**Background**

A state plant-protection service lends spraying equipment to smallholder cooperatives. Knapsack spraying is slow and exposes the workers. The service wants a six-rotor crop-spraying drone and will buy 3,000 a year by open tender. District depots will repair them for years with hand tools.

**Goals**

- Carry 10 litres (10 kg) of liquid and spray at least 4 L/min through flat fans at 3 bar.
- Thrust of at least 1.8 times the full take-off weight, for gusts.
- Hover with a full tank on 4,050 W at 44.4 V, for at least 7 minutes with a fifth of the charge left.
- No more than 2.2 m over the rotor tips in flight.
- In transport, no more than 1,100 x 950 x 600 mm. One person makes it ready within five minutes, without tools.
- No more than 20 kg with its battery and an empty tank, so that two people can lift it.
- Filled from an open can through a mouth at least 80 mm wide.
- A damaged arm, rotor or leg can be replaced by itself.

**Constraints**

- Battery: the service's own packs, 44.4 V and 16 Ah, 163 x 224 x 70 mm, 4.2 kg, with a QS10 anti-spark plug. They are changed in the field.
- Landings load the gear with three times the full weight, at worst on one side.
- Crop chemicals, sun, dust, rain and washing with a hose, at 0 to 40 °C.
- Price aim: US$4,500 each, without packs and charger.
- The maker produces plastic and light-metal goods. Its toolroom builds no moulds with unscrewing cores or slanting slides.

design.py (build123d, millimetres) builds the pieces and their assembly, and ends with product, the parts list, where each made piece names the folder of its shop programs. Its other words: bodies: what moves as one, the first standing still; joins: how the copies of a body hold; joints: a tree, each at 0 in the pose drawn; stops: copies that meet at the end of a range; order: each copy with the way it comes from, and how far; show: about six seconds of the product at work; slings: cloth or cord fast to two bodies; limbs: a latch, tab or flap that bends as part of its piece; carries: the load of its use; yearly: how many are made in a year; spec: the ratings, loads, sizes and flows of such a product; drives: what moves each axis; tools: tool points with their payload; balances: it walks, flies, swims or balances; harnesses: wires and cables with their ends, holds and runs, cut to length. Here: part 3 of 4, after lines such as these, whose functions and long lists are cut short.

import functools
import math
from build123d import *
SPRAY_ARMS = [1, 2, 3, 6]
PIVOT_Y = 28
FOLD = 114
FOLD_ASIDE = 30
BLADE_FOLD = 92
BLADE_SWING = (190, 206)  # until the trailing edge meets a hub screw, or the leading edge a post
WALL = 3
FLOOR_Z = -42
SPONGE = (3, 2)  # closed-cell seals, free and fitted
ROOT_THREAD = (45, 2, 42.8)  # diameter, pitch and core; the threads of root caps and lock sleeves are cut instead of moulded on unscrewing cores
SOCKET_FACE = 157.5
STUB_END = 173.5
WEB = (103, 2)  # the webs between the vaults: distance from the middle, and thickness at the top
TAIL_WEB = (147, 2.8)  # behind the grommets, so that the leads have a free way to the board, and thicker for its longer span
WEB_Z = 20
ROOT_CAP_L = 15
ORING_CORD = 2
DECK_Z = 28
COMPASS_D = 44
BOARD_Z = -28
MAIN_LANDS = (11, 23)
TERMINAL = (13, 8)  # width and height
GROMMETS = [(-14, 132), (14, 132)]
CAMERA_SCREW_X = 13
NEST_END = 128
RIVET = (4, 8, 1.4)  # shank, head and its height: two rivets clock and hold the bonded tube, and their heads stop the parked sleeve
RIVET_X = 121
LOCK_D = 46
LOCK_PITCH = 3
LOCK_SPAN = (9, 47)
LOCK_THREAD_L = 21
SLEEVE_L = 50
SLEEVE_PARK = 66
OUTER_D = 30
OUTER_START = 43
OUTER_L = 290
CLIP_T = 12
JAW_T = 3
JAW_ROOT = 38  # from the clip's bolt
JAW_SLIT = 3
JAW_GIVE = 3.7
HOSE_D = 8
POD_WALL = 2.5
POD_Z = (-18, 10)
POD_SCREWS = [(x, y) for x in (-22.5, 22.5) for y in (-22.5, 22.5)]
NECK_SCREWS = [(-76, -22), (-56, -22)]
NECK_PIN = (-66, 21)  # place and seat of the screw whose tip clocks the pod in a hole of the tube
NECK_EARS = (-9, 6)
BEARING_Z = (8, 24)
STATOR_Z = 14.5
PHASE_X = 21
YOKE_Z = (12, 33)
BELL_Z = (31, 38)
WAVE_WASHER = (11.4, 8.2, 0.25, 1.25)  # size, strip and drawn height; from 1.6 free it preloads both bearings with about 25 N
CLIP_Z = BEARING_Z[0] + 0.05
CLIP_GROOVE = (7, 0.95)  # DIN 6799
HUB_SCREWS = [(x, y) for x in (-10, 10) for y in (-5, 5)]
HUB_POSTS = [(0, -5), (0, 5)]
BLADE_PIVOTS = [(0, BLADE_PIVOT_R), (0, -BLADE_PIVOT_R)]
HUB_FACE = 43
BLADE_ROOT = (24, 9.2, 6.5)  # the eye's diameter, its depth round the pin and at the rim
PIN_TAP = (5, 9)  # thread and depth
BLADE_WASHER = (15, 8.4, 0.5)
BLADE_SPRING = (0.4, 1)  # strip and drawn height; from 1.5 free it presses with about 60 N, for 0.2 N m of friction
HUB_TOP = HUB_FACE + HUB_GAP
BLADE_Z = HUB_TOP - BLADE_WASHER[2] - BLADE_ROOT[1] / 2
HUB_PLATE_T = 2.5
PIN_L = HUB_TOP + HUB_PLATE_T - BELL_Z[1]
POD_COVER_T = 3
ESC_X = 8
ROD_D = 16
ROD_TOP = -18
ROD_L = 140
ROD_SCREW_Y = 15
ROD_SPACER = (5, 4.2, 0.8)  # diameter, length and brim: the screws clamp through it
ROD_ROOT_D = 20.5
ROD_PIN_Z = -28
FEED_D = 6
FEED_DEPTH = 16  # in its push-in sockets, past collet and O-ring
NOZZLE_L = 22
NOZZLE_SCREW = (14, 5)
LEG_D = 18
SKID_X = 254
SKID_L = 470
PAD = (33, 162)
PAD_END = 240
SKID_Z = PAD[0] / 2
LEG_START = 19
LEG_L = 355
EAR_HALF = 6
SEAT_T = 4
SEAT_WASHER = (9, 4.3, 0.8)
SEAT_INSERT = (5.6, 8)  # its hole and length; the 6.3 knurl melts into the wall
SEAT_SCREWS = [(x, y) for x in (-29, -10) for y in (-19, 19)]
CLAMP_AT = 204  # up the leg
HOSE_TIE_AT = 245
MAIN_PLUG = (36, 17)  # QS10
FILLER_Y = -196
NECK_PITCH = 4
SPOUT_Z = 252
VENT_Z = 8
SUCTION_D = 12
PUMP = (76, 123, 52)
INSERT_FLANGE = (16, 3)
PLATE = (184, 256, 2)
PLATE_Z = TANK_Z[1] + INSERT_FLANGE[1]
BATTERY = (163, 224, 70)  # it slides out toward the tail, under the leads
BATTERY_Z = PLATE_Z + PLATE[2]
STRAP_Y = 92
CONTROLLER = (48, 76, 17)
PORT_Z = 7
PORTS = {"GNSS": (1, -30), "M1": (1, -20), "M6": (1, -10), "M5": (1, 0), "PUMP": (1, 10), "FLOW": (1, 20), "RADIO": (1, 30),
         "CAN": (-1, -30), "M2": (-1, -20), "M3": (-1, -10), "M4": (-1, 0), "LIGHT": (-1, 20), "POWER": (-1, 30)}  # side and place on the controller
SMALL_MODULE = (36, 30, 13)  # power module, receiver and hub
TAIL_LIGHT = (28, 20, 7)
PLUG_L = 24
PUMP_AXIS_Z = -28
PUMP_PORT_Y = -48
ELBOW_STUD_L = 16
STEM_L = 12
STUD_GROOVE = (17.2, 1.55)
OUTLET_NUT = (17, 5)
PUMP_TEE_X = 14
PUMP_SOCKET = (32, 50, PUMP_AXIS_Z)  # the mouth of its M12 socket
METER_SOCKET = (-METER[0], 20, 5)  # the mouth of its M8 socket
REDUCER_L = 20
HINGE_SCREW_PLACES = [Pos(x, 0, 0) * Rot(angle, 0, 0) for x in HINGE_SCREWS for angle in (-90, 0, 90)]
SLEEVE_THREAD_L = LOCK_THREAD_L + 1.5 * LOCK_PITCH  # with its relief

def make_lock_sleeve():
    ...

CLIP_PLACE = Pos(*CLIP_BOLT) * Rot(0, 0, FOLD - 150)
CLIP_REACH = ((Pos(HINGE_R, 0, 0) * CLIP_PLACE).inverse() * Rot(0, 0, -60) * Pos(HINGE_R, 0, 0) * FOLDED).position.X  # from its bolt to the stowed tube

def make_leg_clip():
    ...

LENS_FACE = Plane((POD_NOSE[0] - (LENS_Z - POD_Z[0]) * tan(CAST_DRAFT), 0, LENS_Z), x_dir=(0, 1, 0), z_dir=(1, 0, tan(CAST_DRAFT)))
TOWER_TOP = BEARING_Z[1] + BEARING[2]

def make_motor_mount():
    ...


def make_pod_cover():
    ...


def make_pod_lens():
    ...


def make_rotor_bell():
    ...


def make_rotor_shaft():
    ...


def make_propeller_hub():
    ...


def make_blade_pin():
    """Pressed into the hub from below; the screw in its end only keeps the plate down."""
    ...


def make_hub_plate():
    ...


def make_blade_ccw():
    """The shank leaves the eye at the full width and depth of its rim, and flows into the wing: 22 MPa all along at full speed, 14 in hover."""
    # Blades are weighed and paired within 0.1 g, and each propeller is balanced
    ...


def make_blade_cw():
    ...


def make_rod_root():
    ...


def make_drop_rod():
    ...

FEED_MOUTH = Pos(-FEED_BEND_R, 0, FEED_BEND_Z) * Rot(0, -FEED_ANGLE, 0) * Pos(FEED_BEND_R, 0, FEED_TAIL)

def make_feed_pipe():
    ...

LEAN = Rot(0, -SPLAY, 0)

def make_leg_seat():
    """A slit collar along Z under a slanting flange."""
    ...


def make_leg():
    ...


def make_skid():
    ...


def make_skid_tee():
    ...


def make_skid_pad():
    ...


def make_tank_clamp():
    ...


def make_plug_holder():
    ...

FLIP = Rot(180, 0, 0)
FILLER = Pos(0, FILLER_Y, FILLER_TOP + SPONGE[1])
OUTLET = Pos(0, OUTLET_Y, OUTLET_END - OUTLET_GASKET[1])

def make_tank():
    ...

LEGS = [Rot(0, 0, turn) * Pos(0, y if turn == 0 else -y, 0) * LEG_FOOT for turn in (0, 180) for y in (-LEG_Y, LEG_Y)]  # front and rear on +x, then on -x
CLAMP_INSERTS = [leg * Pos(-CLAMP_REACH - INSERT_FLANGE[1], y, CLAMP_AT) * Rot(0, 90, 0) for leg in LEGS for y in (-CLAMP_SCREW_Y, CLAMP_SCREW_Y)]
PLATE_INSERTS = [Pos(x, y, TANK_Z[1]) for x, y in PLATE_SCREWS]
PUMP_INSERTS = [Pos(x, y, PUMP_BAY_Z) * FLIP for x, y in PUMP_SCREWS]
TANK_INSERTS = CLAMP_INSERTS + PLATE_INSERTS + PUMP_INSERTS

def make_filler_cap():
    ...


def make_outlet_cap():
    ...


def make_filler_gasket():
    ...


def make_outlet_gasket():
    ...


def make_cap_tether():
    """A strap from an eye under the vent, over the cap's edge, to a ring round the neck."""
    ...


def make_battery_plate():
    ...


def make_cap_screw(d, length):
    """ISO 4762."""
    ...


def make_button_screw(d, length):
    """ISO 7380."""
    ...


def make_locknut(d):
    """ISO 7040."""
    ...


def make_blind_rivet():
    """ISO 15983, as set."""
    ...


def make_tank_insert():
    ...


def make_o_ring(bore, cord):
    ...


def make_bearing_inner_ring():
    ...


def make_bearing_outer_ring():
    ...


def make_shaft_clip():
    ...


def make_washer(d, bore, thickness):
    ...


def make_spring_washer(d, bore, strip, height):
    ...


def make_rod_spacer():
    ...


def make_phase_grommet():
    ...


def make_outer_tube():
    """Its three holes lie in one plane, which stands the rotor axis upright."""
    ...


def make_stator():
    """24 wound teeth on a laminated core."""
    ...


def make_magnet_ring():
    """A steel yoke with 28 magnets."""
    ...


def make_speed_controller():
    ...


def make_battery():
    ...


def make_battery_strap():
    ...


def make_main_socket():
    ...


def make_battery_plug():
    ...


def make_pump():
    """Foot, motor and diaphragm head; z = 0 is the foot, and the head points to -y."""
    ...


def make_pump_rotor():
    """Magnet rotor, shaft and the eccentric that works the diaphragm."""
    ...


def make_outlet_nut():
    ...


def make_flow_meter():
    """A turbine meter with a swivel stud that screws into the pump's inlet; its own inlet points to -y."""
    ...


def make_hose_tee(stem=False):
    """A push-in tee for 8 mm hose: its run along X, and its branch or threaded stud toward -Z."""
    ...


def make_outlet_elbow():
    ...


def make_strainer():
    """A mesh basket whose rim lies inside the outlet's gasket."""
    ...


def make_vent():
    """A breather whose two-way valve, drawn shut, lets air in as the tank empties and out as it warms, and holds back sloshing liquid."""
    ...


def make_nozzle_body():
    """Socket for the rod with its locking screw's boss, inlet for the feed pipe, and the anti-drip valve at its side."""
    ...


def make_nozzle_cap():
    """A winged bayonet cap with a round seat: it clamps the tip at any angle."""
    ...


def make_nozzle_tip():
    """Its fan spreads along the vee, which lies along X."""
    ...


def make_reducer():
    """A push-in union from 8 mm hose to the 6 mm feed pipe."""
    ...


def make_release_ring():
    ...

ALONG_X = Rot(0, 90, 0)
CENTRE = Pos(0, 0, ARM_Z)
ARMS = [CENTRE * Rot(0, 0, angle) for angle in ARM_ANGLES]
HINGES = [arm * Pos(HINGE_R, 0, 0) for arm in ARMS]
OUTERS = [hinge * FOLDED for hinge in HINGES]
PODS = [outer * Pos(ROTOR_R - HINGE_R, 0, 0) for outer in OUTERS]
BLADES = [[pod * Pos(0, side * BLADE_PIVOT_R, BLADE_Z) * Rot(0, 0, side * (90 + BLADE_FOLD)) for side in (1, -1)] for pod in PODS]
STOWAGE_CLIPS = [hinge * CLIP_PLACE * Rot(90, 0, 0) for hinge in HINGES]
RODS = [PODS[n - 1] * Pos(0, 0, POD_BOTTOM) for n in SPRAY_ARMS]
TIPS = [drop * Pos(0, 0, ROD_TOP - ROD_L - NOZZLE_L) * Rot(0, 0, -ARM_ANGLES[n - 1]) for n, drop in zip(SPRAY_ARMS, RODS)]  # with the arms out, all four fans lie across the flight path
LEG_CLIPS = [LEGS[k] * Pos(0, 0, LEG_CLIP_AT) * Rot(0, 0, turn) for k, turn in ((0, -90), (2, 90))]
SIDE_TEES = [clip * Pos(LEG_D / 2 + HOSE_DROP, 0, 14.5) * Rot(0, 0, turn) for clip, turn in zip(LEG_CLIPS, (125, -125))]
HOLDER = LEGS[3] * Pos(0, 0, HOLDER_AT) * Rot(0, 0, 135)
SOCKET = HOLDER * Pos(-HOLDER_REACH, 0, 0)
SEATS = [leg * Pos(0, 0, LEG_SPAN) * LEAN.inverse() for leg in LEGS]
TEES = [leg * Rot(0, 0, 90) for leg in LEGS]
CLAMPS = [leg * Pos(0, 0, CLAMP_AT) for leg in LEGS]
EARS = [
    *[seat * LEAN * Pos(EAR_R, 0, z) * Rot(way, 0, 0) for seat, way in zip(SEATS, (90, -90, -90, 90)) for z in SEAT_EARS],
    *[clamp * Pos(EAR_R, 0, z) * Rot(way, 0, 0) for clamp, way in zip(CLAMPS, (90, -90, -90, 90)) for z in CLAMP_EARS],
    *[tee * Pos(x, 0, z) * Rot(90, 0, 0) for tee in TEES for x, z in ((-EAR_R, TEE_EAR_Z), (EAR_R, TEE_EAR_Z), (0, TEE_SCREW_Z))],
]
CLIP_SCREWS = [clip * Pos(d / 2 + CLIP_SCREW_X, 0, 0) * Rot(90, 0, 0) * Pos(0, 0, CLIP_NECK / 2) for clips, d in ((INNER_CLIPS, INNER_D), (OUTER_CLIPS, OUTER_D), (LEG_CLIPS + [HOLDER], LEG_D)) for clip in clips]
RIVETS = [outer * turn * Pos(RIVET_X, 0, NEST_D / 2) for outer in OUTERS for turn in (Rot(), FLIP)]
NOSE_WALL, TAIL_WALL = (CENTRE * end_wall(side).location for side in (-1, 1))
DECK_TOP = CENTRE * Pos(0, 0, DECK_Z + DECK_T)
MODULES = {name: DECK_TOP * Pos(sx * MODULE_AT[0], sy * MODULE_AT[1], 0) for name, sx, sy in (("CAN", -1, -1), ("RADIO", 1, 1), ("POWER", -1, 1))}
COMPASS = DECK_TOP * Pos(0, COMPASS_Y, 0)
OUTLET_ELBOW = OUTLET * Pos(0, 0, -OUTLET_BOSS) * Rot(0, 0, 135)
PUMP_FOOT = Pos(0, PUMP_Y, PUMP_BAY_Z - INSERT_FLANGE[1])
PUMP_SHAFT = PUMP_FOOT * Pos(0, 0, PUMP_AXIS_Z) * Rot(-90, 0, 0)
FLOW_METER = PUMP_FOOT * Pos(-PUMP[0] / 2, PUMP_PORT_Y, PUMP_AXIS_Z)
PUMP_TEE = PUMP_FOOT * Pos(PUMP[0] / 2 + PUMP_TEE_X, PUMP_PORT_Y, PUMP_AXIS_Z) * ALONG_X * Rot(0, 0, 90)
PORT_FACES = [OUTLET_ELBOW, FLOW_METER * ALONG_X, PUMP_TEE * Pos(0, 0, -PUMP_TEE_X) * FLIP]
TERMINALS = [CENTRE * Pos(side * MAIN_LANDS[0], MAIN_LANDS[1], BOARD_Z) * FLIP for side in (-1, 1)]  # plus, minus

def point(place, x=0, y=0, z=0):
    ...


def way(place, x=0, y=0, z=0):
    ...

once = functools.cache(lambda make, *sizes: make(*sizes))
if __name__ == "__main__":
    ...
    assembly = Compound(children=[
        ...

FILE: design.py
        *[outer * Pos(SLEEVE_PARK, 0, 0) * ALONG_X * once(make_lock_sleeve) for outer in OUTERS],  # Lock sleeve
        *[outer * Pos(OUTER_START, 0, 0) * ALONG_X * once(make_outer_tube) for outer in OUTERS],  # Outer tube
        *[place * once(make_blind_rivet) for place in RIVETS],  # Tube rivet
        *[pod * once(make_motor_mount) for pod in PODS],  # Motor mount
        *[pod * Pos(*p, NECK_EARS[1]) * once(make_cap_screw, 4, 14) for pod in PODS for p in NECK_SCREWS],  # Mount screw
        *[pod * Pos(NECK_PIN[0], 0, NECK_PIN[1]) * once(make_button_screw, 4, 8) for pod in PODS],  # Locating screw
        *[pod * Pos(PHASE_X, 0, POD_Z[1] - POD_WALL) * once(make_phase_grommet) for pod in PODS],  # Phase grommet
        *[pod * LENS_FACE.location * once(make_pod_lens) for pod in PODS],  # Pod lens
        *[pod * Pos(0, 0, POD_Z[0]) * once(make_pod_cover) for pod in PODS],  # Pod cover
        *[pod * Pos(*p, POD_Z[0] - POD_COVER_T) * FLIP * once(make_button_screw, 3, 10) for pod in PODS for p in POD_SCREWS],  # Pod screw
        *[pod * Pos(ESC_X, 0, POD_Z[0]) * once(make_speed_controller) for pod in PODS],  # Speed controller
        *[pod * Pos(0, 0, STATOR_Z) * once(make_stator) for pod in PODS],  # Stator
        *[pod * Pos(0, 0, z) * once(make_bearing_outer_ring) for pod in PODS for z in BEARING_Z],  # Bearing outer ring
        *[pod * Pos(0, 0, z) * once(make_bearing_inner_ring) for pod in PODS for z in BEARING_Z],  # Bearing inner ring
        *[pod * Pos(0, 0, (TOWER_TOP + BELL_Z[0] - WAVE_WASHER[3]) / 2) * once(make_spring_washer, *WAVE_WASHER) for pod in PODS],  # Preload washer
        *[pod * once(make_rotor_shaft) for pod in PODS],  # Rotor shaft
        *[pod * Pos(0, 0, CLIP_Z - CLIP_GROOVE[1]) * once(make_shaft_clip) for pod in PODS],  # Shaft clip
        *[pod * Pos(0, 0, YOKE_Z[0]) * once(make_magnet_ring) for pod in PODS],  # Magnet ring
        *[pod * once(make_rotor_bell) for pod in PODS],  # Rotor bell
        *[pod * once(make_propeller_hub) for pod in PODS],  # Propeller hub
        *[pod * Pos(0, 0, HUB_TOP) * once(make_hub_plate) for pod in PODS],  # Hub plate
        *[pod * Pos(*p, HUB_FACE) * once(make_cap_screw, 3, 12) for pod in PODS for p in HUB_SCREWS],  # Hub screw
        *[pod * Pos(*p, HUB_TOP + HUB_PLATE_T) * once(make_button_screw, 3, 8) for pod in PODS for p in HUB_POSTS],  # Plate screw
        *[pod * Pos(*p, HUB_TOP + HUB_PLATE_T) * once(make_button_screw, 5, 8) for pod in PODS for p in BLADE_PIVOTS],  # Blade bolt
        *[pod * Pos(*p, BELL_Z[1]) * once(make_blade_pin) for pod in PODS for p in BLADE_PIVOTS],  # Blade pin
        *[pod * Pos(*p, HUB_FACE) * once(make_spring_washer, *BLADE_WASHER[:2], *BLADE_SPRING) for pod in PODS for p in BLADE_PIVOTS],  # Spring washer
        *[pod * Pos(*p, BLADE_Z + z) * once(make_washer, *BLADE_WASHER) for pod in PODS for z in (-BLADE_ROOT[1] / 2 - BLADE_WASHER[2], BLADE_ROOT[1] / 2) for p in BLADE_PIVOTS],  # Blade washer
        *[place * once(make_blade_ccw) for pair in BLADES[0::2] for place in pair],  # Blade CCW
        *[place * once(make_blade_cw) for pair in BLADES[1::2] for place in pair],  # Blade CW
        *[drop * once(make_rod_root) for drop in RODS],  # Rod root
        *[drop * Pos(0, y, 0) * FLIP * once(make_rod_spacer) for drop in RODS for y in (-ROD_SCREW_Y, ROD_SCREW_Y)],  # Rod spacer
        *[drop * Pos(0, y, -sum(ROD_SPACER[1:])) * FLIP * once(make_cap_screw, 3, 10) for drop in RODS for y in (-ROD_SCREW_Y, ROD_SCREW_Y)],  # Rod screw
        *[drop * Pos(0, 0, ROD_TOP) * once(make_drop_rod) for drop in RODS],  # Drop rod
        *[drop * Pos(ROD_ROOT_D / 2, 0, ROD_PIN_Z) * ALONG_X * once(make_button_screw, 3, 25) for drop in RODS],  # Rod bolt
        *[drop * Pos(-ROD_ROOT_D / 2, 0, ROD_PIN_Z) * ALONG_X * FLIP * once(make_locknut, 3) for drop in RODS],  # Rod nut
        *[drop * once(make_feed_pipe) for drop in RODS],  # Feed pipe
        *[drop * FEED_MOUTH * once(make_reducer) for drop in RODS],  # Hose union
        *[drop * FEED_MOUTH * Pos(0, 0, REDUCER_L - 3) * once(make_release_ring) for drop in RODS],  # Release ring

        *[drop * FEED_MOUTH * Pos(0, 0, -FEED_DEPTH) * once(make_washer, 12, FEED_D + 0.2, 3) for drop in RODS],  # Pipe release ring
        *[drop * Pos(0, 0, ROD_TOP - ROD_L) * once(make_nozzle_body) for drop in RODS],  # Nozzle body
        *[drop * Pos(NOZZLE_SCREW[0], 0, ROD_TOP - ROD_L + NOZZLE_SCREW[1]) * ALONG_X * once(make_button_screw, 3, 8) for drop in RODS],  # Nozzle screw
        *[drop * Pos(0, 0, ROD_TOP - ROD_L - NOZZLE_L) * once(make_nozzle_cap) for drop in RODS],  # Nozzle cap
        *[place * once(make_nozzle_tip) for place in TIPS],  # Nozzle tip
        *[seat * LEAN * once(make_leg_seat) for seat in SEATS],  # Leg seat
        *[seat * Pos(*p, -SEAT_T) * FLIP * once(make_washer, *SEAT_WASHER) for seat in SEATS for p in SEAT_SCREWS],  # Seat washer
        *[seat * Pos(*p, -SEAT_T - SEAT_WASHER[2]) * FLIP * once(make_cap_screw, 4, 12) for seat in SEATS for p in SEAT_SCREWS],  # Seat screw
        *[leg * Pos(0, 0, LEG_START) * once(make_leg) for leg in LEGS],  # Leg
        *[clamp * once(make_tank_clamp) for clamp in CLAMPS],  # Tank clamp
        *[tee * once(make_skid_tee) for tee in TEES],  # Skid tee
        *[ear * Pos(0, 0, EAR_HALF) * once(make_cap_screw, 3, 16) for ear in EARS],  # Clamp screw
        *[ear * Pos(0, 0, -EAR_HALF) * FLIP * once(make_locknut, 3) for ear in EARS],  # Clamp nut
        *[Pos(x, SKID_L / 2, SKID_Z) * Rot(90, 0, 0) * once(make_skid) for x in (SKID_X, -SKID_X)],  # Skid
        *[Pos(x, end * (PAD_END - PAD[1]), SKID_Z) * Rot(-90 * end, 0, 0) * once(make_skid_pad) for x in (SKID_X, -SKID_X) for end in (-1, 1)],  # Skid pad
        *[clip * once(make_leg_clip) for clip in LEG_CLIPS],  # Leg clip
        *[place * once(make_hose_tee) for place in SIDE_TEES],  # Hose tee
        HOLDER * make_plug_holder(),  # Plug holder-1
        SOCKET * make_main_socket(),  # Main socket-1
        SOCKET * Pos(0, 0, -PLUG_L / 2) * make_battery_plug(),  # Battery plug-1
        Pos() * make_tank(),  # Tank-1
        *[place * once(make_tank_insert) for place in TANK_INSERTS],  # Tank insert
        *[place * Pos(0, 0, INSERT_FLANGE[1] + grip) * once(make_button_screw, 5, 12) for places, grip in ((CLAMP_INSERTS, 4), (PLATE_INSERTS, PLATE[2]), (PUMP_INSERTS, 3)) for place in places],  # Tank screw
        FILLER * make_filler_cap(),  # Filler cap-1
        FILLER * Pos(0, 0, -SPONGE[0]) * make_filler_gasket(),  # Filler gasket-1
        FILLER * Pos(0, 0, VENT_Z) * make_vent(),  # Vent-1
        Pos(0, FILLER_Y, SPOUT_Z) * Rot(0, 0, -90) * make_cap_tether(),  # Cap tether-1
        OUTLET * FLIP * make_outlet_cap(),  # Outlet cap-1
        OUTLET * make_outlet_gasket(),  # Outlet gasket-1
        OUTLET * make_strainer(),  # Strainer-1
        OUTLET_ELBOW * make_outlet_elbow(),  # Outlet elbow-1
        OUTLET * make_outlet_nut(),  # Outlet nut-1
        *[face * Pos(0, 0, -STUD_GROOVE[1] / 2) * once(make_o_ring, SUCTION_D, ORING_CORD) for face in PORT_FACES],  # Port seal
        PUMP_FOOT * make_pump(),  # Pump-1
        PUMP_SHAFT * make_pump_rotor(),  # Pump rotor-1
        FLOW_METER * make_flow_meter(),  # Flow meter-1
        PUMP_TEE * make_hose_tee(stem=True),  # Pump tee-1
        Pos(0, 0, PLATE_Z) * make_battery_plate(),  # Battery plate-1
        Pos(0, 0, BATTERY_Z) * make_battery(),  # Battery-1
        *[Pos(0, y, PLATE_Z) * once(make_battery_strap) for y in (-STRAP_Y, STRAP_Y)],  # Battery strap
    ])


def made(name, material, finish, **more):
    return {name: {"folder": name.lower().replace(" ", "_"), "material": material, "finish": finish, **more}}


def bought(name, what, finish, material, grams, **more):
    return {name: {"bought": what, "finish": finish, "material": material, "grams": grams, **more}}


def thread(male, d, pitch, start, end):
    return {"male": male, "d": d, "pitch": pitch, "from": list(start), "to": list(end)}


NYLON, BLACK, COATED, ANODISED = "PA6-GF30", "#161618 plastic", "#18181b paint", "#121214 anodised"
MOTOR = "frameless outrunner motor 6215, 180 rpm/V, 44.4 V 2200 W"
SPRAY_PUMP = "diaphragm pump with brushless motor 44.4 V 110 W, 5 L/min at 3.5 bar, IP67"
NOZZLE = "flat-fan spray nozzle with anti-drip valve, bayonet cap and turnable tip, 1.2 L/min at 0.3 MPa"
NOSE_CAMERA = "camera module with two lamps, 12 V 6 W"
UNION = "push-in union 8 to 6"
MAIN_PAIR = "QS10 anti-spark plug and socket, 100 V, 180 A without end and 350 A for seconds"

PIECES = {
    **made("Body", NYLON, BLACK),
    **made("Socket collar", NYLON, BLACK, threads=[thread(True, *ROOT_THREAD[:2], (0, 0, 4), (0, 0, STUB_END - SOCKET_FACE))]),
    **made("Root wedge", NYLON, BLACK),
    **made("Canopy", "ASA", "#0a5cf0 plastic"),
    **made("Cover gasket", "foam", "black rubber"),  # the foam gaskets are closed-cell EPDM sponge
    **made("Camera gasket", "foam", "black rubber"),
    **made("Lower cover", NYLON, BLACK),
    **made("Controller deck", "phenolic laminate", BLACK),
    **made("Distribution board", "FR4", "green plastic"),
    **made("Tail lens", "PC", "clear"),
    **made("Inner tube", "aluminium 6061-T6", ANODISED),
    **made("Root cap", NYLON, BLACK, threads=[thread(False, *ROOT_THREAD[:2], (0, 0, 0), (0, 0, ROOT_CAP_L - WALL))]),
    **made("Inner hose clip", "PA6", BLACK),
    **made("Outer hose clip", "PA6", BLACK),
    **made("Fixed hinge", NYLON, BLACK, threads=[thread(True, LOCK_D, LOCK_PITCH, (LOCK_SPAN[0], 0, 0), (LOCK_SPAN[0] + LOCK_THREAD_L, 0, 0))]),
    **made("Moving hinge", NYLON, BLACK, threads=[thread(True, LOCK_D, LOCK_PITCH, (LOCK_SPAN[0], 0, 0), (LOCK_SPAN[0] + LOCK_THREAD_L, 0, 0))]),
    **made("Lock sleeve", NYLON, BLACK, threads=[thread(False, LOCK_D, LOCK_PITCH, (0, 0, 0), (0, 0, SLEEVE_THREAD_L))]),
    **made("Stowage clip", NYLON, BLACK),
    **made("Motor mount", "aluminium A380", COATED),
    **made("Pod cover", "aluminium A380", COATED),
    **made("Pod lens", "PC", "#e8e8ea plastic"),
    **made("Rotor shaft", "stainless steel 303", "stainless steel"),
    **made("Rotor bell", "aluminium A380", COATED),
    **made("Propeller hub", "aluminium A380", COATED),
    **made("Blade pin", "stainless steel 303", "stainless steel", threads=[thread(False, PIN_TAP[0], 0.8, (0, 0, PIN_L), (0, 0, PIN_L - PIN_TAP[1]))]),
    **made("Hub plate", "aluminium 5052-H32", ANODISED),
    **made("Blade CCW", NYLON, "#27272b plastic"),
    **made("Blade CW", NYLON, "#27272b plastic"),
    **made("Rod root", "silicone", "black rubber"),
    **made("Drop rod", "aluminium 6061-T6", ANODISED),
    **made("Feed pipe", "stainless steel 316", "stainless steel"),
    **made("Leg seat", NYLON, BLACK),
    **made("Leg", "aluminium 6061-T6", ANODISED),
    **made("Tank clamp", NYLON, BLACK),
    **made("Skid tee", NYLON, BLACK),
    **made("Skid", "aluminium 6061-T6", ANODISED),
    **made("Skid pad", "foam", "black rubber"),
    **made("Leg clip", "PA6", BLACK),
    **made("Plug holder", "PA6", BLACK),
    **made("Tank", "HDPE", "#ececea plastic"),
    **made("Filler cap", "PP", BLACK),
    **made("Outlet cap", "PP", BLACK),
    **made("Filler gasket", "foam", "black rubber"),
    **made("Outlet gasket", "rubber FKM", "black rubber"),
    **made("Cap tether", "TPE", "black rubber"),
    **made("Battery plate", "aluminium 5052-H32", ANODISED),
    **{name: {"bought": size} for name, size in {  # stainless; machine screws without a locknut have a nylon locking patch
        "Canopy screw": "ISO7380 M3x14", "Sealing washer": "NYLON M3", "Cover screw": "ISO7380 M3x8", "Board screw": "ISO7380 M3x8", "Deck screw": "ISO7380 M3x8", "Camera screw": "ISO7380 M3x8",
        "Insert M3": "INSERT M3x6", "Root screw": "ISO7380 M4x12", "Root washer": "NYLON M4", "Root seal": "ORING 35x2", "Clip screw": "TAPPING 2.9x13",
        "Hinge screw": "ISO7380 M3x8", "Hinge bolt": "ISO4762 M5x55", "Hinge nut": "ISO7040 M5", "Mount screw": "ISO4762 M4x14", "Locating screw": "ISO7380 M4x8", "Pod screw": "ISO7380 M3x10", "Terminal screw": "ISO7380 M5x8",
        "Bearing outer ring": "BEARING 698", "Bearing inner ring": "BEARING 698", "Shaft clip": "DIN6799 7", "Hub screw": "ISO4762 M3x12", "Plate screw": "ISO7380 M3x8", "Blade bolt": "ISO7380 M5x8",
        "Rod screw": "ISO4762 M3x10", "Rod bolt": "ISO7380 M3x25", "Rod nut": "ISO10511 M3", "Nozzle screw": "ISO7380 M3x8",
        "Seat screw": "ISO4762 M4x12", "Seat washer": "ISO7089 M4", "Clamp screw": "ISO4762 M3x16", "Clamp nut": "ISO10511 M3", "Tank screw": "ISO7380 M5x12"}.items()},
    **bought("Insert M4", "knurled brass heat-set insert M4 x 8, 6.3 across, for a 5.6 hole", "brass", "brass", 0.9, threads=[thread(False, 4, 0.7, (0, 0, 0), (0, 0, -SEAT_INSERT[1]))]),
    **bought("Tube rivet", "blind rivet ISO 15983 4 x 8, stainless", "blackened steel", "stainless steel 304", 1, set=True),
    **bought("Outer tube", "roll-wrapped carbon fibre tube 30 x 27, cut to 290 and jig-drilled", "#202023 plastic", "carbon fibre", 60),
    **bought("Stator", MOTOR, "copper", "steel", 235),
    **bought("Magnet ring", MOTOR, COATED, "steel", 90),
    **bought("Speed controller", "potted field-oriented motor driver 44.4 V 80 A with position lamp", BLACK, "aluminium", 55),
    **bought("Blade washer", "nylon friction washer 8.4 x 15 x 0.5", BLACK, "PA6", 0.1),
    **bought("Spring washer", "bowed spring washer 8.4 x 15 x 0.4, free height 1.5", "stainless steel", "stainless spring steel 301", 0.5, flexible=True),
    **bought("Preload washer", "bearing preload spring washer 8.2 x 11.4 x 0.25, free height 1.6", "stainless steel", "stainless spring steel 301", 0.1, flexible=True),
    **bought("Phase grommet", "silicone grommet 10.5 x 7.5 for 2.5 mm walls", "black rubber", "silicone", 0.3),
    **bought("Rod spacer", "flanged compression limiter 3.2 x 5 x 5", "stainless steel", "stainless steel 304", 0.6),
    **bought("Canopy seal", "self-adhesive closed-cell EPDM foam strip 3 x 3", "black rubber", "foam", 1.5),
    **bought("Main grommet", "membrane grommet 22 for 3 mm walls, cable 16 to 18", "black rubber", "rubber", 2),
    **bought("Spray grommet", "membrane grommet 22 for 3 mm walls, cable 5 to 7", "black rubber", "rubber", 2),
    **bought("Arm grommet", "split rubber grommet 28 x 9.5", "black rubber", "rubber", 4),
    **bought("Flight controller", "crop-spraying flight controller 5 V 2 W", "aluminium", "aluminium", 87),
    **bought("Satellite receiver", "GNSS receiver with compass 5 V 0.5 W", BLACK, "ABS", 35),
    **bought("CAN hub", "CAN hub 5 V 0.2 W", BLACK, "ABS", 15),
    **bought("Radio receiver", "control and telemetry receiver 2.4 GHz 12 V 2 W", BLACK, "ABS", 20),
    **bought("Power module", "power module 44.4 V to 5 V 3 A with voltage sensing", "aluminium", "aluminium", 35),
    **bought("Tail light", "status light module 5 V 0.5 W", BLACK, "ABS", 8),
    **bought("Camera", NOSE_CAMERA, "#29292c plastic", "ABS", 70, threads=[thread(False, 3, 0.5, (x, 0, 0), (x, 0, 8)) for x in (-CAMERA_SCREW_X, CAMERA_SCREW_X)]),
    **bought("Camera lamp", NOSE_CAMERA, "#b09a30 plastic", "PC", 1),
    **bought("Battery", "lithium polymer pack 12S 44.4 V 16 Ah with protection board and thermistor", "#141416 plastic", "ABS", 4200),
    **bought("Battery strap", "hook-and-loop battery strap 25 x 600", "black fabric", "fabric", 14),
    **bought("Main terminal", "through-hole power terminal M5, 25 pins, 240 A", "zinc steel", "brass", 11, threads=[thread(False, 5, 0.8, (0, 0, 0), (0, 0, TERMINAL[1]))]),
    **bought("Main socket", MAIN_PAIR, BLACK, "brass", 28),  # brass contacts in nylon housings
    **bought("Battery plug", MAIN_PAIR, BLACK, "brass", 28),
    **bought("Tank insert", "blind spin-weld boss, HDPE, with brass thread M5", "#ececea plastic", "HDPE", 3, threads=[thread(False, 5, 0.8, (0, 0, INSERT_FLANGE[1]), (0, 0, -8))]),
    **bought("Vent", "snap-in tank breather 8 mm with two-way FKM umbrella and duckbill valve, opens inward at 5 mbar and outward at 10 mbar", BLACK, "PP", 2),
    **bought("Strainer", "outlet strainer 50 mesh, stainless", "stainless steel", "stainless steel 316", 8),
    **bought("Outlet elbow", "push-in bulkhead swivel elbow 12 with M12 x 1.5 stud", BLACK, "acetal (POM)", 13, threads=[thread(True, SUCTION_D, 1.5, (0, 0, 0), (0, 0, ELBOW_STUD_L))]),
    **bought("Outlet nut", "plastic bulkhead nut M12 x 1.5", BLACK, "acetal (POM)", 1, threads=[thread(False, SUCTION_D, 1.5, (0, 0, 0), (0, 0, OUTLET_NUT[1]))]),
    "Port seal": {"bought": "ORING 12x2", "material": "rubber FKM"},
    **bought("Pump", SPRAY_PUMP, BLACK, "PP", 300,
             threads=[thread(False, SUCTION_D, 1.5, *((side * x, PUMP_PORT_Y, PUMP_AXIS_Z) for x in (PUMP[0] / 2, PUMP[0] / 2 - STEM_L - 2))) for side in (1, -1)]),
    **bought("Pump rotor", SPRAY_PUMP, "steel", "stainless steel 304", 90),
    **bought("Flow meter", "turbine flow meter 0.3 to 6 L/min 5 V", BLACK, "acetal (POM)", 40, threads=[thread(True, SUCTION_D, 1.5, (0, 0, 0), (STEM_L, 0, 0))]),
    **bought("Pump tee", "push-in swivel tee 8 with M12 x 1.5 stud", BLACK, "acetal (POM)", 12,
             threads=[thread(True, SUCTION_D, 1.5, (0, 0, -PUMP_TEE_X), (0, 0, -PUMP_TEE_X - STEM_L))]),
    **bought("Hose tee", "push-in tee 8", BLACK, "acetal (POM)", 12),
    **bought("Hose union", UNION, BLACK, "acetal (POM)", 5),
    **bought("Release ring", UNION, "#1428c8 plastic", "acetal (POM)", 0.5),
    **bought("Pipe release ring", UNION, "#1428c8 plastic", "acetal (POM)", 0.4),
    **bought("Nozzle body", NOZZLE, BLACK, "acetal (POM)", 24, threads=[thread(False, 3, 0.5, *((x, 0, NOZZLE_SCREW[1]) for x in (NOZZLE_SCREW[0], ROD_D / 2)))]),
    **bought("Nozzle cap", NOZZLE, "#3fd414 plastic", "acetal (POM)", 6.5),
    **bought("Nozzle tip", NOZZLE, "#3fd414 plastic", "acetal (POM)", 1.5),
}

SIX = range(1, 7)
UP, DOWN = [0, 0, 1], [0, 0, -1]


def copies(piece, first, last=None):
    return [f"{piece}-{n}" for n in range(first, (last or first) + 1)]


def share(piece, n, each):
    """The copies of a piece that belong to the nth arm, leg or rod."""
    return copies(piece, each * (n - 1) + 1, each * n)


def blade_copy(n, k):
    return f"Blade {'CCW' if n % 2 else 'CW'}-{(n - 1) // 2 * 2 + k}"


def rod_copies(n):
    if n not in SPRAY_ARMS:
        return []
    k = SPRAY_ARMS.index(n) + 1
    return [f"{piece}-{k}" for piece in ("Rod root", "Drop rod", "Rod bolt", "Rod nut", "Feed pipe", "Hose union", "Release ring", "Pipe release ring", "Nozzle body", "Nozzle screw", "Nozzle cap", "Nozzle tip")] + share("Rod spacer", k, 2) + share("Rod screw", k, 2)


BODIES = {"frame": ["Body-1"], "pump rotor": ["Pump rotor-1"], "filler cap": ["Filler cap-1", "Filler gasket-1", "Vent-1"]}
JOINS = [
    *[[insert, "Body-1", "press"] for insert in copies("Insert M3", 1, 18) + copies("Insert M4", 1, 16)],  # knurled and melted in
    *[[insert, "Tank-1", "weld"] for insert in copies("Tank insert", 1, 16)],
    *[[terminal, "Distribution board-1", "solder"] for terminal in copies("Main terminal", 1, 2)],
    ["Main grommet-1", "Body-1", "snap"], ["Spray grommet-1", "Body-1", "snap"],
    ["Canopy seal-1", "Body-1", "glue"], ["Cover gasket-1", "Lower cover-1", "glue"],  # by their adhesive backs
    *[[f"{unit}-1", "Controller deck-1", "glue"] for unit in ("Flight controller", "Satellite receiver", "CAN hub", "Radio receiver", "Power module")],  # adhesive foam pads
    ["Tail lens-1", "Body-1", "glue"],
    ["Tail light-1", "Body-1", "glue"],  # adhesive tape
    ["Vent-1", "Filler cap-1", "snap"],
    ["Strainer-1", "Outlet gasket-1", "press"],
    *[[strap, "Battery-1", "tie"] for strap in copies("Battery strap", 1, 2)],  # drawn tight and closed by hook and loop
    ["Leg clip-1", "Leg-1", "clamp"], ["Leg clip-2", "Leg-3", "clamp"], ["Leg clip-1", "Hose tee-1", "clamp"], ["Leg clip-2", "Hose tee-2", "clamp"],
    ["Plug holder-1", "Leg-4", "clamp"], ["Main socket-1", "Plug holder-1", "glue"],
]
for n in range(1, 5):
    JOINS += [[f"{piece}-{n}", f"Leg-{n}", "clamp"] for piece in ("Leg seat", "Tank clamp", "Skid tee")]
    JOINS += [[f"Skid tee-{n}", f"Skid-{(n + 1) // 2}", "clamp"], [f"Skid pad-{n}", f"Skid-{(n + 1) // 2}", "press"],
              [f"Drop rod-{n}", f"Rod root-{n}", "press"], [f"Nozzle body-{n}", f"Drop rod-{n}", "press"],
              [f"Feed pipe-{n}", f"Nozzle body-{n}", "press"], [f"Hose union-{n}", f"Feed pipe-{n}", "press"]]  # push-in collets with O-rings hold the feed pipe

LOCK_TRAVEL = [SLEEVE_PARK + SLEEVE_L - RIVET_X + RIVET[1] / 2, SLEEVE_PARK - LOCK_SPAN[0]]
LOCK_TURN = 360 * LOCK_THREAD_L / LOCK_PITCH
JAWS = {"upper": 1, "lower": -1}
JAW_EDGE = OUTER_D / 2 - JAW_SLIT + 0.3
JOINTS = [
    {"name": "pump", "type": "hinge", "on": "frame", "moves": "pump rotor", "at": point(PUMP_SHAFT), "axis": [0, 1, 0]},
    {"name": "filler", "type": "screw", "on": "frame", "moves": "filler cap", "at": point(FILLER), "axis": UP, "pitch": NECK_PITCH, "range": [0, 1440], "comes_out": True},
]
STOPS, LIMBS = [], []
DRIVES = [{"joint": "pump", "by": ["Pump-1", "Pump rotor-1"], "rated": 0.2, "peak": 0.3, "speed": 21000}]
for n, hinge, outer, pod, pair in zip(SIX, HINGES, OUTERS, PODS, BLADES):
    BODIES[f"arm {n}"] = [
        *(f"{piece}-{n}" for piece in ("Moving hinge", "Outer tube", "Outer hose clip", "Motor mount", "Locating screw", "Phase grommet", "Pod lens", "Pod cover", "Speed controller", "Stator")),
        f"Clip screw-{6 + n}", *share("Tube rivet", n, 2), *share("Mount screw", n, 2), *share("Pod screw", n, 4), *share("Bearing outer ring", n, 2), *rod_copies(n)]
    BODIES[f"sleeve {n}"] = [f"Lock sleeve-{n}"]
    BODIES[f"rotor {n}"] = [
        *(f"{piece}-{n}" for piece in ("Rotor bell", "Rotor shaft", "Shaft clip", "Preload washer", "Magnet ring", "Propeller hub", "Hub plate")),
        *share("Bearing inner ring", n, 2), *share("Hub screw", n, 4), *share("Plate screw", n, 2), *share("Blade bolt", n, 2), *share("Blade pin", n, 2), *share("Spring washer", n, 2), *share("Blade washer", n, 4)]
    JOINS += [
        [f"Socket collar-{n}", "Body-1", "glue"], [f"Root wedge-{n}", f"Inner tube-{n}", "clamp"], [f"Arm grommet-{n}", "Body-1", "press"],
        [f"Inner hose clip-{n}", f"Inner tube-{n}", "clamp"], [f"Outer hose clip-{n}", f"Outer tube-{n}", "clamp"],
        [f"Outer tube-{n}", f"Moving hinge-{n}", "glue"], *[[rivet, f"Outer tube-{n}", "stake"] for rivet in share("Tube rivet", n, 2)], [f"Motor mount-{n}", f"Outer tube-{n}", "clamp"],
        [f"Pod lens-{n}", f"Motor mount-{n}", "glue"], [f"Speed controller-{n}", f"Pod cover-{n}", "glue"], [f"Stator-{n}", f"Motor mount-{n}", "glue"],  # resin beds the controller in its tray and covers its phase joints
        [f"Magnet ring-{n}", f"Rotor bell-{n}", "glue"], [f"Rotor shaft-{n}", f"Rotor bell-{n}", "press"],
        *[[ring, f"Motor mount-{n}", "press"] for ring in share("Bearing outer ring", n, 2)],
        [f"Phase grommet-{n}", f"Motor mount-{n}", "snap"], *[[pin, f"Propeller hub-{n}", "press"] for pin in share("Blade pin", n, 2)]]
    before, clip = n % 6 + 1, f"Stowage clip-{(n - 2) % 6 + 1}"
    aside = {**{f"{jaw} jaw {k}": JAW_GIVE for jaw in JAWS for k in (n, before)}, f"fold {before}": -FOLD_ASIDE}  # the pod that lies before this hinge swings out first
    LIMBS += [{"name": f"{jaw} jaw {n}", "of": clip, "box": [[JAW_ROOT, min(JAW_EDGE * side, 30 * side), -CLIP_T], [CLIP_REACH + 20, max(JAW_EDGE * side, 30 * side), CLIP_T]],
               "at": point(STOWAGE_CLIPS[n - 2], JAW_ROOT, side * (OUTER_D + JAW_T) / 2), "axis": way(STOWAGE_CLIPS[n - 2], z=side), "range": [0, JAW_GIVE]} for jaw, side in JAWS.items()]
    JOINTS += [
        {"name": f"fold {n}", "type": "hinge", "on": "frame", "moves": f"arm {n}", "at": point(hinge, y=PIVOT_Y), "axis": UP, "range": [-FOLD, 0], "after": aside,
         "holds_by": [clip, f"Outer tube-{n}"]},  # the clip holds the folded arm and the lock sleeve the straight one
        {"name": f"lock {n}", "type": "turn-slide", "on": f"arm {n}", "moves": f"sleeve {n}", "at": point(outer, SLEEVE_PARK), "axis": way(outer, -1),
         "range": LOCK_TRAVEL, "after": {f"fold {before}": -FOLD_ASIDE, f"fold {n}": -FOLD}},  # it slides 36 mm, then screws 21 mm along the thread of both hinge halves
        {"name": f"rotor {n}", "type": "hinge", "on": f"arm {n}", "moves": f"rotor {n}", "at": point(pod, z=BEARING_Z[1]), "axis": UP}]  # it turns all round only with the arms swung out
    STOPS += [{"joint": f"fold {n}", "at": -FOLD, "between": [f"Moving hinge-{n}", f"Fixed hinge-{n}"]},
              {"joint": f"lock {n}.slide", "at": LOCK_TRAVEL[0], "between": [f"Lock sleeve-{n}", f"Tube rivet-{2 * n}"]},
              {"joint": f"lock {n}.slide", "at": LOCK_TRAVEL[1], "between": [f"Lock sleeve-{n}", f"Moving hinge-{n}"]}]
    DRIVES += [{"joint": f"rotor {n}", "by": [f"Stator-{n}", f"Magnet ring-{n}"], "rated": 1.4, "peak": 2.8, "speed": 36000}]  # 0.053 N m an ampere at 26 and 53 A; hover takes 1.3 N m, twice the weight in thrust 2.6
    for k, place, side in zip((1, 2), pair, (1, -1)):
        BODIES[f"blade {n}{'ab'[k - 1]}"] = [blade_copy(n, k)]
        JOINTS += [{"name": f"blade {n}{'ab'[k - 1]}", "type": "hinge", "on": f"rotor {n}", "moves": f"blade {n}{'ab'[k - 1]}", "at": point(place), "axis": [0, 0, -side],
                    "range": [0, BLADE_SWING[(n + k) % 2]], "holds_by": [f"Blade washer-{4 * n - 4 + k}", blade_copy(n, k)], "after": {f"fold {n}": -FOLD_ASIDE}}]


def put(names, source=None, travel=60, **more):
    step = {"put": [names] if isinstance(names, str) else names, **more}
    return {**step, "from": source, "travel": travel} if source else step


def ear_steps(first, last):
    return [put(f"{piece}-{k}", way(EARS[k - 1], z=side), 25) for k in range(first, last + 1) for piece, side in (("Clamp screw", 1), ("Clamp nut", -1))]


def clip_screw_step(k):
    return put(f"Clip screw-{k}", way(CLIP_SCREWS[k - 1], z=1), 25)


ORDER = [
    put("Body-1"),
    put(copies("Insert M3", 1, 14), UP, 80), put(copies("Insert M3", 15, 18) + copies("Insert M4", 1, 16), DOWN, 20), put("Main grommet-1", DOWN, 20),
    put("Camera gasket-1", way(NOSE_WALL, z=1)), put(["Camera-1", *copies("Camera lamp", 1, 2)], way(NOSE_WALL, z=1)), put(copies("Camera screw", 1, 2), path=[way(NOSE_WALL, z=-15), [0, 0, 50]]),
    put("Tail lens-1", way(TAIL_WALL, z=1)), put("Tail light-1", path=[way(TAIL_WALL, z=-5), [0, 0, 50]]),
    {"group": "board", "steps": [put("Distribution board-1"), put(copies("Main terminal", 1, 2), DOWN)]}, put("@board", UP, 80), put(copies("Board screw", 1, 4), UP, 80),
    put(copies("Leg seat", 1, 4), DOWN, 20), put(copies("Seat washer", 1, 16), DOWN), put(copies("Seat screw", 1, 16), DOWN),
]
for n, leg in enumerate(LEGS, 1):
    clip = {1: "Leg clip-1", 3: "Leg clip-2", 4: "Plug holder-1"}.get(n)
    ORDER += [put(name, way(leg, z=-1), LEG_L) for name in (f"Leg-{n}", clip, f"Tank clamp-{n}") if name]
ORDER += [
    *ear_steps(1, 8),
    *[put(f"Hose tee-{k}", path=[way(clip, z=14), [0, -200, 0]]) for k, clip in enumerate(LEG_CLIPS, 1)], *map(clip_screw_step, (13, 14, 15)),
    put("Main socket-1", path=[way(HOLDER, z=-25), [0, 200, 0]]), put(copies("Terminal screw", 1, 2), DOWN),
    {"group": "hatch", "steps": [put("Lower cover-1"), put("Cover gasket-1", UP)]}, put("@hatch", DOWN, 400), put(copies("Cover screw", 1, 4), DOWN),
]
for n in (1, 2):
    ORDER += [
        {"group": f"skid {n}", "steps": [put(f"Skid-{n}"), *[put(f"{piece}-{2 * n - (end < 0)}", [0, end, 0], 220) for piece in ("Skid tee", "Skid pad") for end in (-1, 1)]]},
        put(f"@skid {n}", way(LEGS[2 * n - 1], z=-1))]
ORDER += ear_steps(17, 28)
for n, arm, hinge, outer in zip(SIX, ARMS, HINGES, OUTERS):
    ORDER += [
        put(f"Socket collar-{n}", way(arm, 1)), put(f"Inner tube-{n}", way(arm, 1), 90), *[put(f"Root {piece}-{k}", side) for k, side in ((n, UP), (6 + n, DOWN)) for piece in ("washer", "screw")],
        *[put(f"{piece}-{n}", way(arm, 1), 180) for piece in ("Root seal", "Root wedge", "Root cap", "Inner hose clip", "Fixed hinge")], clip_screw_step(n),
        *[put(share("Hinge screw", n, 6)[k::3], way(hinge * HINGE_SCREW_PLACES[k], z=1), 25) for k in range(3)],
        put(f"Stowage clip-{n}", way(hinge * CLIP_PLACE, 1)), put(f"Moving hinge-{n}", way(outer, 1, -1))]
ORDER += [put(copies("Hinge bolt", 1, 12), UP, 70), put(copies("Hinge nut", 1, 12), DOWN, 20)]
for n, pod in zip(SIX, PODS):
    ORDER += [
        put(f"Lock sleeve-{n}", path=[way(pod, NEST_END - SLEEVE_PARK + 4), [0, 0, 80]]),
        put(f"Outer hose clip-{n}", DOWN), put(f"Outer tube-{n}", way(pod, 1), OUTER_L), clip_screw_step(6 + n),  # with the arm swung out, sleeve and clip go on over the tube's end
        put(f"Tube rivet-{2 * n - 1}", UP, 20), put(f"Tube rivet-{2 * n}", DOWN, 20),
        {"group": f"bell {n}", "steps": [put(f"Rotor bell-{n}"), put(f"Rotor shaft-{n}", UP), put(f"Magnet ring-{n}", DOWN)]},
        {"group": f"driver {n}", "steps": [put(f"Pod cover-{n}"), put(f"Speed controller-{n}", UP)]},
        {"group": f"pod {n}", "steps": [
            put(f"Motor mount-{n}"), *[put([f"Bearing outer ring-{k}", f"Bearing inner ring-{k}"], side) for k, side in ((2 * n - 1, DOWN), (2 * n, UP))],
            put(f"Pod lens-{n}", way(pod, 1)), put(f"Phase grommet-{n}", UP), put(f"Stator-{n}", UP), put(f"Preload washer-{n}", UP), put(f"@bell {n}", UP), put(f"Shaft clip-{n}", path=[way(pod, -11), [0, 0, -40]]),
            put(f"@driver {n}", DOWN), put(share("Pod screw", n, 4), DOWN)]},
        put(f"@pod {n}", way(pod, 1)), put(f"Locating screw-{n}", UP), put(share("Mount screw", n, 2), UP)]
ORDER += [
    {"group": "outlet", "steps": [put("Outlet elbow-1"), put("Port seal-1", UP), put("Outlet cap-1", UP), put("Outlet nut-1", UP), put("Outlet gasket-1", UP), put("Strainer-1", UP)]},
    {"group": "filler", "steps": [put("Filler cap-1"), put("Filler gasket-1", DOWN)]},
    {"group": "meter", "steps": [put("Flow meter-1"), put("Port seal-2", [1, 0, 0])]}, {"group": "tee", "steps": [put("Pump tee-1"), put("Port seal-3", [-1, 0, 0])]},
    {"group": "pump", "steps": [put(["Pump-1", "Pump rotor-1"]), put("@meter", [-1, 0, 0]), put("@tee", [1, 0, 0])]},
    {"group": "tank", "steps": [
        put("Tank-1"), *[put(copies("Tank insert", k + 1, k + 4), way(TANK_INSERTS[k], z=1), 30) for k in range(0, 16, 4)],
        put("@outlet", DOWN, lead=NECK_PITCH, at=point(OUTLET)), put("@pump", DOWN), put(copies("Tank screw", 13, 16), DOWN),
        put("Battery plate-1", UP), put(copies("Tank screw", 9, 12), UP),
        put("@filler", UP, 20, lead=NECK_PITCH, at=point(FILLER)), put("Cap tether-1", in_place="threaded"), put("Vent-1", UP)]},  # the tether's ring is stretched over the neck before the cap goes on
    put("@tank", DOWN, 300), *[put(copies("Tank screw", k + 1, k + 4), way(TANK_INSERTS[k], z=1)) for k in (0, 4)],
    *ear_steps(9, 16),  # the clamps are tightened where the tank has settled between the splayed legs
]
for k, drop in enumerate(RODS, 1):
    ORDER += [
        {"group": f"rod {k}", "steps": [
            put(f"Drop rod-{k}"), put([f"Nozzle body-{k}", f"Nozzle cap-{k}", f"Nozzle tip-{k}"], DOWN), put(f"Feed pipe-{k}", UP, 170), put(f"Rod root-{k}", UP),
            put([f"Rod bolt-{k}", f"Nozzle screw-{k}"], way(drop, 1)), put(f"Rod nut-{k}", way(drop, -1)),
            put([f"Hose union-{k}", f"Release ring-{k}", f"Pipe release ring-{k}"], way(drop * FEED_MOUTH, z=1), 30)]},
        put(f"@rod {k}", DOWN), put(share("Rod spacer", k, 2), DOWN, 30), put(share("Rod screw", k, 2), DOWN, 30)]
ORDER += [
    *[put(f"Arm grommet-{n}", path=[way(arm, -10), [0, 0, 70]]) for n, arm in zip(SIX, ARMS)],
    put("Spray grommet-1", DOWN, 20),  # it comes threaded on its lead
    put("Controller deck-1", UP), put(copies("Deck screw", 1, 4), UP),
    put([f"{unit}-1" for unit in ("Flight controller", "Satellite receiver", "CAN hub", "Radio receiver", "Power module")], UP),
    put("Canopy seal-1", UP), put("Canopy-1", UP), put(copies("Sealing washer", 1, 6), UP), put(copies("Canopy screw", 1, 6), UP),
    *[step for n in SIX for step in ({"group": f"hub {n}", "steps": [put(f"Propeller hub-{n}"), put(share("Blade pin", n, 2), DOWN)]}, put(f"@hub {n}", UP))],
    put(copies("Hub screw", 1, 24), UP), put(copies("Spring washer", 1, 12), UP), put([washer for n in SIX for washer in share("Blade washer", n, 4)[:2]], UP),
    *[put([blade_copy(n, k) for n in SIX if (n + k + late) % 2], UP) for late in (0, 1) for k in (1, 2)],
    put([washer for n in SIX for washer in share("Blade washer", n, 4)[2:]], UP), put(copies("Hub plate", 1, 6), UP),
    put(copies("Plate screw", 1, 12) + copies("Blade bolt", 1, 12), UP),
    put("Battery-1", path=[[0, 0, 3.5], [0, 320, 0]]), put(copies("Battery strap", 1, 2), in_place="threaded"), put("Battery plug-1", path=[way(HOLDER, z=-16), [0, 200, 0]]),
]

SHOW = [
    {"move": {limb["name"]: JAW_GIVE for limb in LIMBS}, "seconds": 0.1},
    {"move": {f"fold {n}": -FOLD_ASIDE for n in SIX}, "seconds": 0.5},
    {"move": {**{f"fold {n}": -FOLD for n in SIX}, **{limb["name"]: 0 for limb in LIMBS}}, "seconds": 1.2},
    {"move": {f"lock {n}.slide": LOCK_TRAVEL[1] - LOCK_THREAD_L for n in SIX}, "seconds": 0.3},
    {"move": {name: value for n in SIX for name, value in ((f"lock {n}.slide", LOCK_TRAVEL[1]), (f"lock {n}.turn", LOCK_TURN), (f"blade {n}a", BLADE_FOLD), (f"blade {n}b", BLADE_FOLD))}, "seconds": 1.3},
    {"move": {**{f"rotor {n}": 1440 if n % 2 else -1440 for n in SIX}, "pump": 1080}, "seconds": 3, "steady": True},
]

# Rails
#   VBAT   44.4 V from the battery through the anti-spark plug, which is the only isolator. At 27.6 kg with a full tank a rotor hovers at 4150 rpm and 1.27 N m,
#          650 W at 85% efficiency: 91 A in all, 96 A at 42 V, 135 A in a climb at 1.3 g, and 300 A for seconds. The main lead's lugs are bolted to J7.
#          J1 to J6 feed the six 80 A drivers (15 A each in hover, 50 A for seconds) by the arm leads; three phase wires (26 A) go on to each stator.
#   VPUMP  44.4 V, fused at 4 A: J8 feeds the pump (2.5 A) by the spray lead, which also carries its pulse and the flow meter's; both have sealed plugs.
#   VAUX   44.4 V, fused at 2 A: J9 feeds the power module.
#   +12V   from the board's 3 A converter, whose input is fused at 1 A. It feeds two outlets, whose plugs fit no 44.4 V socket:
#   VCAM   fused at 1 A: J11 feeds the camera and its lamps (0.5 A).
#   VRADIO fused at 0.5 A: J10 feeds the receiver (0.2 A); a diode and a capacitor keep it alive for 20 ms while the camera's fuse clears a short.
#   +5V    3 A from the power module to the flight controller, and from there to satellite receiver, hub, tail light and flow meter.
# The rotors have no brakes or encoders; the flight controller disarms them on the radio's command.
HOVER_AMPS, MAIN_AMPS = 15, 96
CUT = {  # free lengths of the runs
    "main": 125, "main plug": 175, "battery": 265, "pump supply": 80, "bay": 55, "riser": 108, "belly": 108, "leg": 137, "pump pulse": 145, "flow pulse": 130, "tank": 150, "pump": 35, "meter": 105, "meter loop": 110,
    "module supply": 95, "camera supply": 55, "camera": 87, "video": 105, "video plug": 115, "light plug": 76, "tail light": 118, "GNSS": 105, "CAN": 41, "RADIO": 41, "POWER": 41,
    "phases": 80, "arm": 650, "arm supply": 72, "M1": 100, "M2": 100, "M3": 82, "M4": 120, "M5": 120, "M6": 82,
    "suction": 83, "riser 1": 264, "up the leg": 54, "pump loop": 88, "riser 2": 374, "front branch": 165, "side branch": 140, "hinge loop": 285, "nozzle": 184,
}


def socket(ref, **more):
    return {"board": "Distribution board-1", "ref": ref, **more}


def port(name, plug):
    side, y = PORTS[name]
    return {"on": "Flight controller-1", "by": plug, "at": point(DECK_TOP, side * CONTROLLER[0] / 2, y, PORT_Z), "out": [side, 0, 0], "row": [0, 1, 0], "keyed": f"label {name}"}


def lead(copy, place, at, out, row, pitch, by="lead"):
    return {"on": copy, "by": by, "at": point(place, *at), "out": way(place, *out), "row": way(place, *row), "pitch": pitch}


def fitting(copy, place, at, out):
    return {"on": copy, "by": "fitting", "at": point(place, *at), "out": way(place, *out)}


def taped(copy, place, at, along):
    return {"by": "tape", "on": copy, "at": point(place, *at), "along": way(place, *along)}


def run(name, start, end, place=CENTRE, *points, **more):
    return {"via": [start, CUT[name], *(point(place, *p) for p in points), end], **more}


def supply(net, source, load, size, amps, minus=2):
    return [[net, f"{source}.2", f"{load}.1", f"{size} silicone red", amps], ["GND", f"{source}.1", f"{load}.{minus}", f"{size} silicone black", amps]]

def signals(source, load, nets, pins=(1, 2, 3, 4), amps=0.1):
    """Nets in the order of the source's pins; None leaves a pin empty. A servo header has signal, +5 V and ground."""
    colours = iter(("white", "yellow", "green", "blue"))
    used = [(pin, net) for pin, net in enumerate(nets, 1) if net]
    return [[net, f"{source}.{pin}", f"{load}.{k}", "AWG26 silicone " + ({"+5V": "red", "GND": "black"}.get(net) or next(colours)), amps] for k, (pin, net) in zip(pins, used)]


def hose(name, start, end, via, size=(HOSE_D, 5), **holds):
    return {"name": name, "after": "Rod screw-8", "ends": {"in": start, "out": end}, "holds": holds, "runs": via,
            "cables": [{"kind": f"black PU hose {size[0]}x{size[1]}", "d": size[0], "from": "in", "to": "out"}]}


def hose_tie(n, side):
    return {"tie": f"Leg-{n}", "at": point(LEGS[n - 1], 0, side * ((LEG_D + HOSE_D) / 2 + 0.2), HOSE_TIE_AT), "along": way(LEGS[n - 1], z=1)}


AVIONICS = "Flight controller-1"
HALF = SMALL_MODULE[1] / 2
HARNESSES = [
    {"name": "Main lead", "after": "Main socket-1",  # made up on the bench; its lugs, DIN 46234 5-25, pass the grommet one by one
     "ends": {"board": {"on": "Main terminal-1", "by": "ring M5", "mm2": 25, "at": point(CENTRE, 0, MAIN_LANDS[1], BOARD_Z - TERMINAL[1]), "out": [0, 1, 0], "row": DOWN,
                        "pins": {str(pin): point(place, z=TERMINAL[1]) for pin, place in enumerate(TERMINALS, 1)}},
              "socket": lead("Main socket-1", SOCKET, (0, 0, PLUG_L / 2), (0, 0, 1), (1, 0, 0), MAIN_PLUG[0] / 2, "solder")},
     "holds": {"floor": {"by": "Main grommet-1", "at": point(CENTRE, *GROMMETS[0], FLOOR_Z + WALL + 0.5), "along": DOWN}},
     "runs": [run("main", "board", "floor", CENTRE, (0, 62, -35), (-6, 92, -20), (-12, 116, -14)), run("main plug", "floor", "socket", CENTRE, (-36, 132, -61), (-85, 122, -60), (-125, 98, -60))],
     "wires": [["VBAT", "socket.1", "board.1", "AWG4 silicone red", MAIN_AMPS], ["GND", "socket.2", "board.2", "AWG4 silicone black", MAIN_AMPS]]},
    {"name": "Battery lead",
     "ends": {"pack": lead("Battery-1", Pos(0, 0, BATTERY_Z), (-50, BATTERY[1] / 2, 30), (0, 1, 0), (1, 0, 0), 10), "plug": lead("Battery plug-1", SOCKET, (0, 0, -PLUG_L), (0, 0, -1), (1, 0, 0), MAIN_PLUG[0] / 2)},
     "runs": [run("battery", "pack", "plug", Pos(), (-62, 148, 298), (-120, 165, 282), (-172, 125, 258), (-175, 90, 262))],
     "wires": [["VBAT", "pack.1", "plug.1", "AWG4 silicone red", MAIN_AMPS], ["GND", "pack.2", "plug.2", "AWG4 silicone black", MAIN_AMPS]]},
    {"name": "Spray lead", "after": "Rod screw-8",
     "ends": {"board": socket("J8", keyed="label PUMP"), "pulse": {**port("PUMP", "Dupont 3"), "after": AVIONICS}, "count": {**port("FLOW", "Dupont 3"), "after": AVIONICS},
              "pump": {"on": "Pump-1", "by": "M12 4", "at": point(PUMP_FOOT, *PUMP_SOCKET), "out": [1, 0, 0], "row": [0, 1, 0]},
              "meter": {"on": "Flow meter-1", "by": "M8 4", "at": point(FLOW_METER, *METER_SOCKET), "out": [0, 1, 0], "row": [1, 0, 0]}},
     "holds": {"side": taped("Pump-1", PUMP_FOOT, (0, PUMP[1] / 2 + 1.4, PUMP_AXIS_Z + 8), (1, 0, 0)), "motor": {"at": point(PUMP_FOOT, 100, 42, PUMP_AXIS_Z + 6), "along": [0.8, -0.5, 0.35]},
               **{name: {"tie": "Leg-2", "at": point(LEGS[1], 0, LEG_D / 2 + 2.9, up), "along": way(LEGS[1], z=1)} for name, up in (("low", 165), ("high", 300))},
               "floor": {"by": "Spray grommet-1", "at": point(CENTRE, *GROMMETS[1], FLOOR_Z + WALL + 0.5), "along": UP, "after": "Spray grommet-1"},
               "belly": taped("Body-1", CENTRE, (90, 94, FLOOR_Z - 2.8), (-1, 0.45, 0)), "fork": taped("Body-1", CENTRE, (16, 92, FLOOR_Z + WALL + 3.2), (0, -1, 0))},
     "runs": [run("pump", "pump", "motor"), run("meter", "meter", "side", Pos(), (-48, 125, 99)), run("meter loop", "side", "motor", Pos(), (60, 146, 101)),
              run("tank", "motor", "low", Pos(), (150, 96, 118), (186, 73, 140), cover="braid"), run("leg", "low", "high", LEGS[1], (0, 16, CLAMP_AT), cover="braid"),
              run("riser", "high", "belly", CENTRE, (124, 84, -80), cover="braid"), run("belly", "belly", "floor", CENTRE, (28, 130, -58), cover="braid"), run("bay", "floor", "fork", CENTRE, (14, 119, -23), cover="braid"),
              run("pump supply", "fork", "board", CENTRE, (14, 76, -20), (4, 68, 6)), run("pump pulse", "fork", "pulse", CENTRE, (20, 74, -15), (50, 42, 15), (56, 18, 36)),
              run("flow pulse", "fork", "count", CENTRE, (20, 74, -15), (46, 44, 18), (52, 28, 36))],
     "wires": supply("VPUMP", "board", "pump", "AWG20", 2.5, minus=3) + signals("pulse", "pump", ["PUMP", None, "GND"], (4, 2))
              + signals("count", "meter", ["FLOW", "+5V", "GND"], (4, 1, 3))},  # A-coded plugs: 1 plus, 3 minus, 4 signal
    {"name": "Power module supply", "after": AVIONICS, "ends": {"board": socket("J9", keyed="label POWER"), "unit": lead("Power module-1", MODULES["POWER"], (8, HALF, 6), (0, 1, 0), (1, 0, 0), 3)},
     "runs": [run("module supply", "board", "unit", CENTRE, (-10, 66, 10), (-14, 100, 18), (-15, 108, 29))], "wires": supply("VAUX", "board", "unit", "AWG20", 0.2)},
    {"name": "Receiver supply", "after": AVIONICS, "ends": {"board": socket("J10", keyed="label 12 V RADIO"), "unit": lead("Radio receiver-1", MODULES["RADIO"], (-8, HALF, 6), (0, 1, 0), (1, 0, 0), 3)},
     "runs": [run("module supply", "board", "unit", CENTRE, (10, 66, 10), (14, 100, 18), (15, 108, 29))], "wires": supply("VRADIO", "board", "unit", "AWG20", 0.2)},
    {"name": "Camera lead", "after": AVIONICS,
     "ends": {"board": socket("J11", keyed="label 12 V CAMERA"), "camera": lead("Camera-1", NOSE_WALL, (0, 0, 0), (0, 0, -1), (1, 0, 0), 2),
              "video": {"on": "Radio receiver-1", "by": "JST GH 2", "at": point(MODULES["RADIO"], SMALL_MODULE[0] / 2, 0, 6), "out": [1, 0, 0], "row": [0, 1, 0]}},
     "holds": {"fork": taped("Controller deck-1", CENTRE, (0, -88, DECK_Z - 2.5), (0, 1, 0)), "deck": taped("Controller deck-1", CENTRE, (16, 12, DECK_Z - 1.5), (0.5, 1, 0))},
     "runs": [run("camera", "camera", "fork", CENTRE, (0, -130, 14), (0, -WEB[0], WEB_Z + 4)), run("camera supply", "fork", "board", CENTRE, (0, -62, 16)),
              run("video", "fork", "deck", CENTRE, (3, -30, 22), cover="twisted"), run("video plug", "deck", "video", CENTRE, (32, 34, 22), (62, 46, 30), (58, 70, 37), cover="twisted")],
     "wires": supply("VCAM", "board", "camera", "AWG20", 0.5) + signals("video", "camera", ["VIDEO", "GND"], (3, 4))},
    {"name": "Tail light lead", "after": AVIONICS, "ends": {"port": port("LIGHT", "JST GH 3"), "unit": lead("Tail light-1", TAIL_WALL, (0, 0, -WALL - TAIL_LIGHT[2]), (0, 0, -1), (1, 0, 0), 1.5)},
     "holds": {"deck": taped("Controller deck-1", CENTRE, (-28, 66, DECK_Z - 1.5), (0.3, 1, 0))},
     "runs": [run("light plug", "port", "deck", CENTRE, (-48, 25, 33), (-38, 44, 25), cover="twisted"), run("tail light", "deck", "unit", CENTRE, (-22, 100, 18), (-4, TAIL_WEB[0], WEB_Z + 5), (0, TAIL_WEB[0] + 4, 12), cover="twisted")],
     "wires": signals("port", "unit", ["+5V", "LIGHT", "GND"])},
    {"name": "Satellite receiver lead", "after": AVIONICS, "ends": {"port": port("GNSS", "JST GH 4"), "unit": lead("Satellite receiver-1", COMPASS, (0, COMPASS_D / 2, 5), (0, 1, 0), (1, 0, 0), 1.3)},
     "runs": [run("GNSS", "port", "unit", DECK_TOP, (40, -38, PORT_Z), (30, -62, 5), (6, -88, 5), cover="twisted")], "wires": signals("port", "unit", ["+5V", "TX", "RX", "GND"])},
]
for name, unit, nets, amps in (("CAN", "CAN hub-1", ["+5V", "CANH", "CANL", "GND"], 0.1),
                               ("RADIO", "Radio receiver-1", ["SBUS", "LINK_TX", "LINK_RX", "GND"], 0.1), ("POWER", "Power module-1", ["+5V", "SDA", "SCL", "GND"], 0.8)):
    side, end = PORTS[name][0], math.copysign(1, PORTS[name][1])
    HARNESSES.append({"name": f"{unit[:-2]} lead", "after": AVIONICS, "ends": {"port": port(name, "JST GH 4"), "unit": lead(unit, MODULES[name], (12 * side, -end * HALF, 6), (0, -end, 0), (0, 0, 1), 1.3)},
                      "runs": [run(name, "port", "unit", DECK_TOP, (39 * side, 34 * end, PORT_Z), (39 * side, 46 * end, PORT_Z))], "wires": signals("port", "unit", nets, amps=amps)})
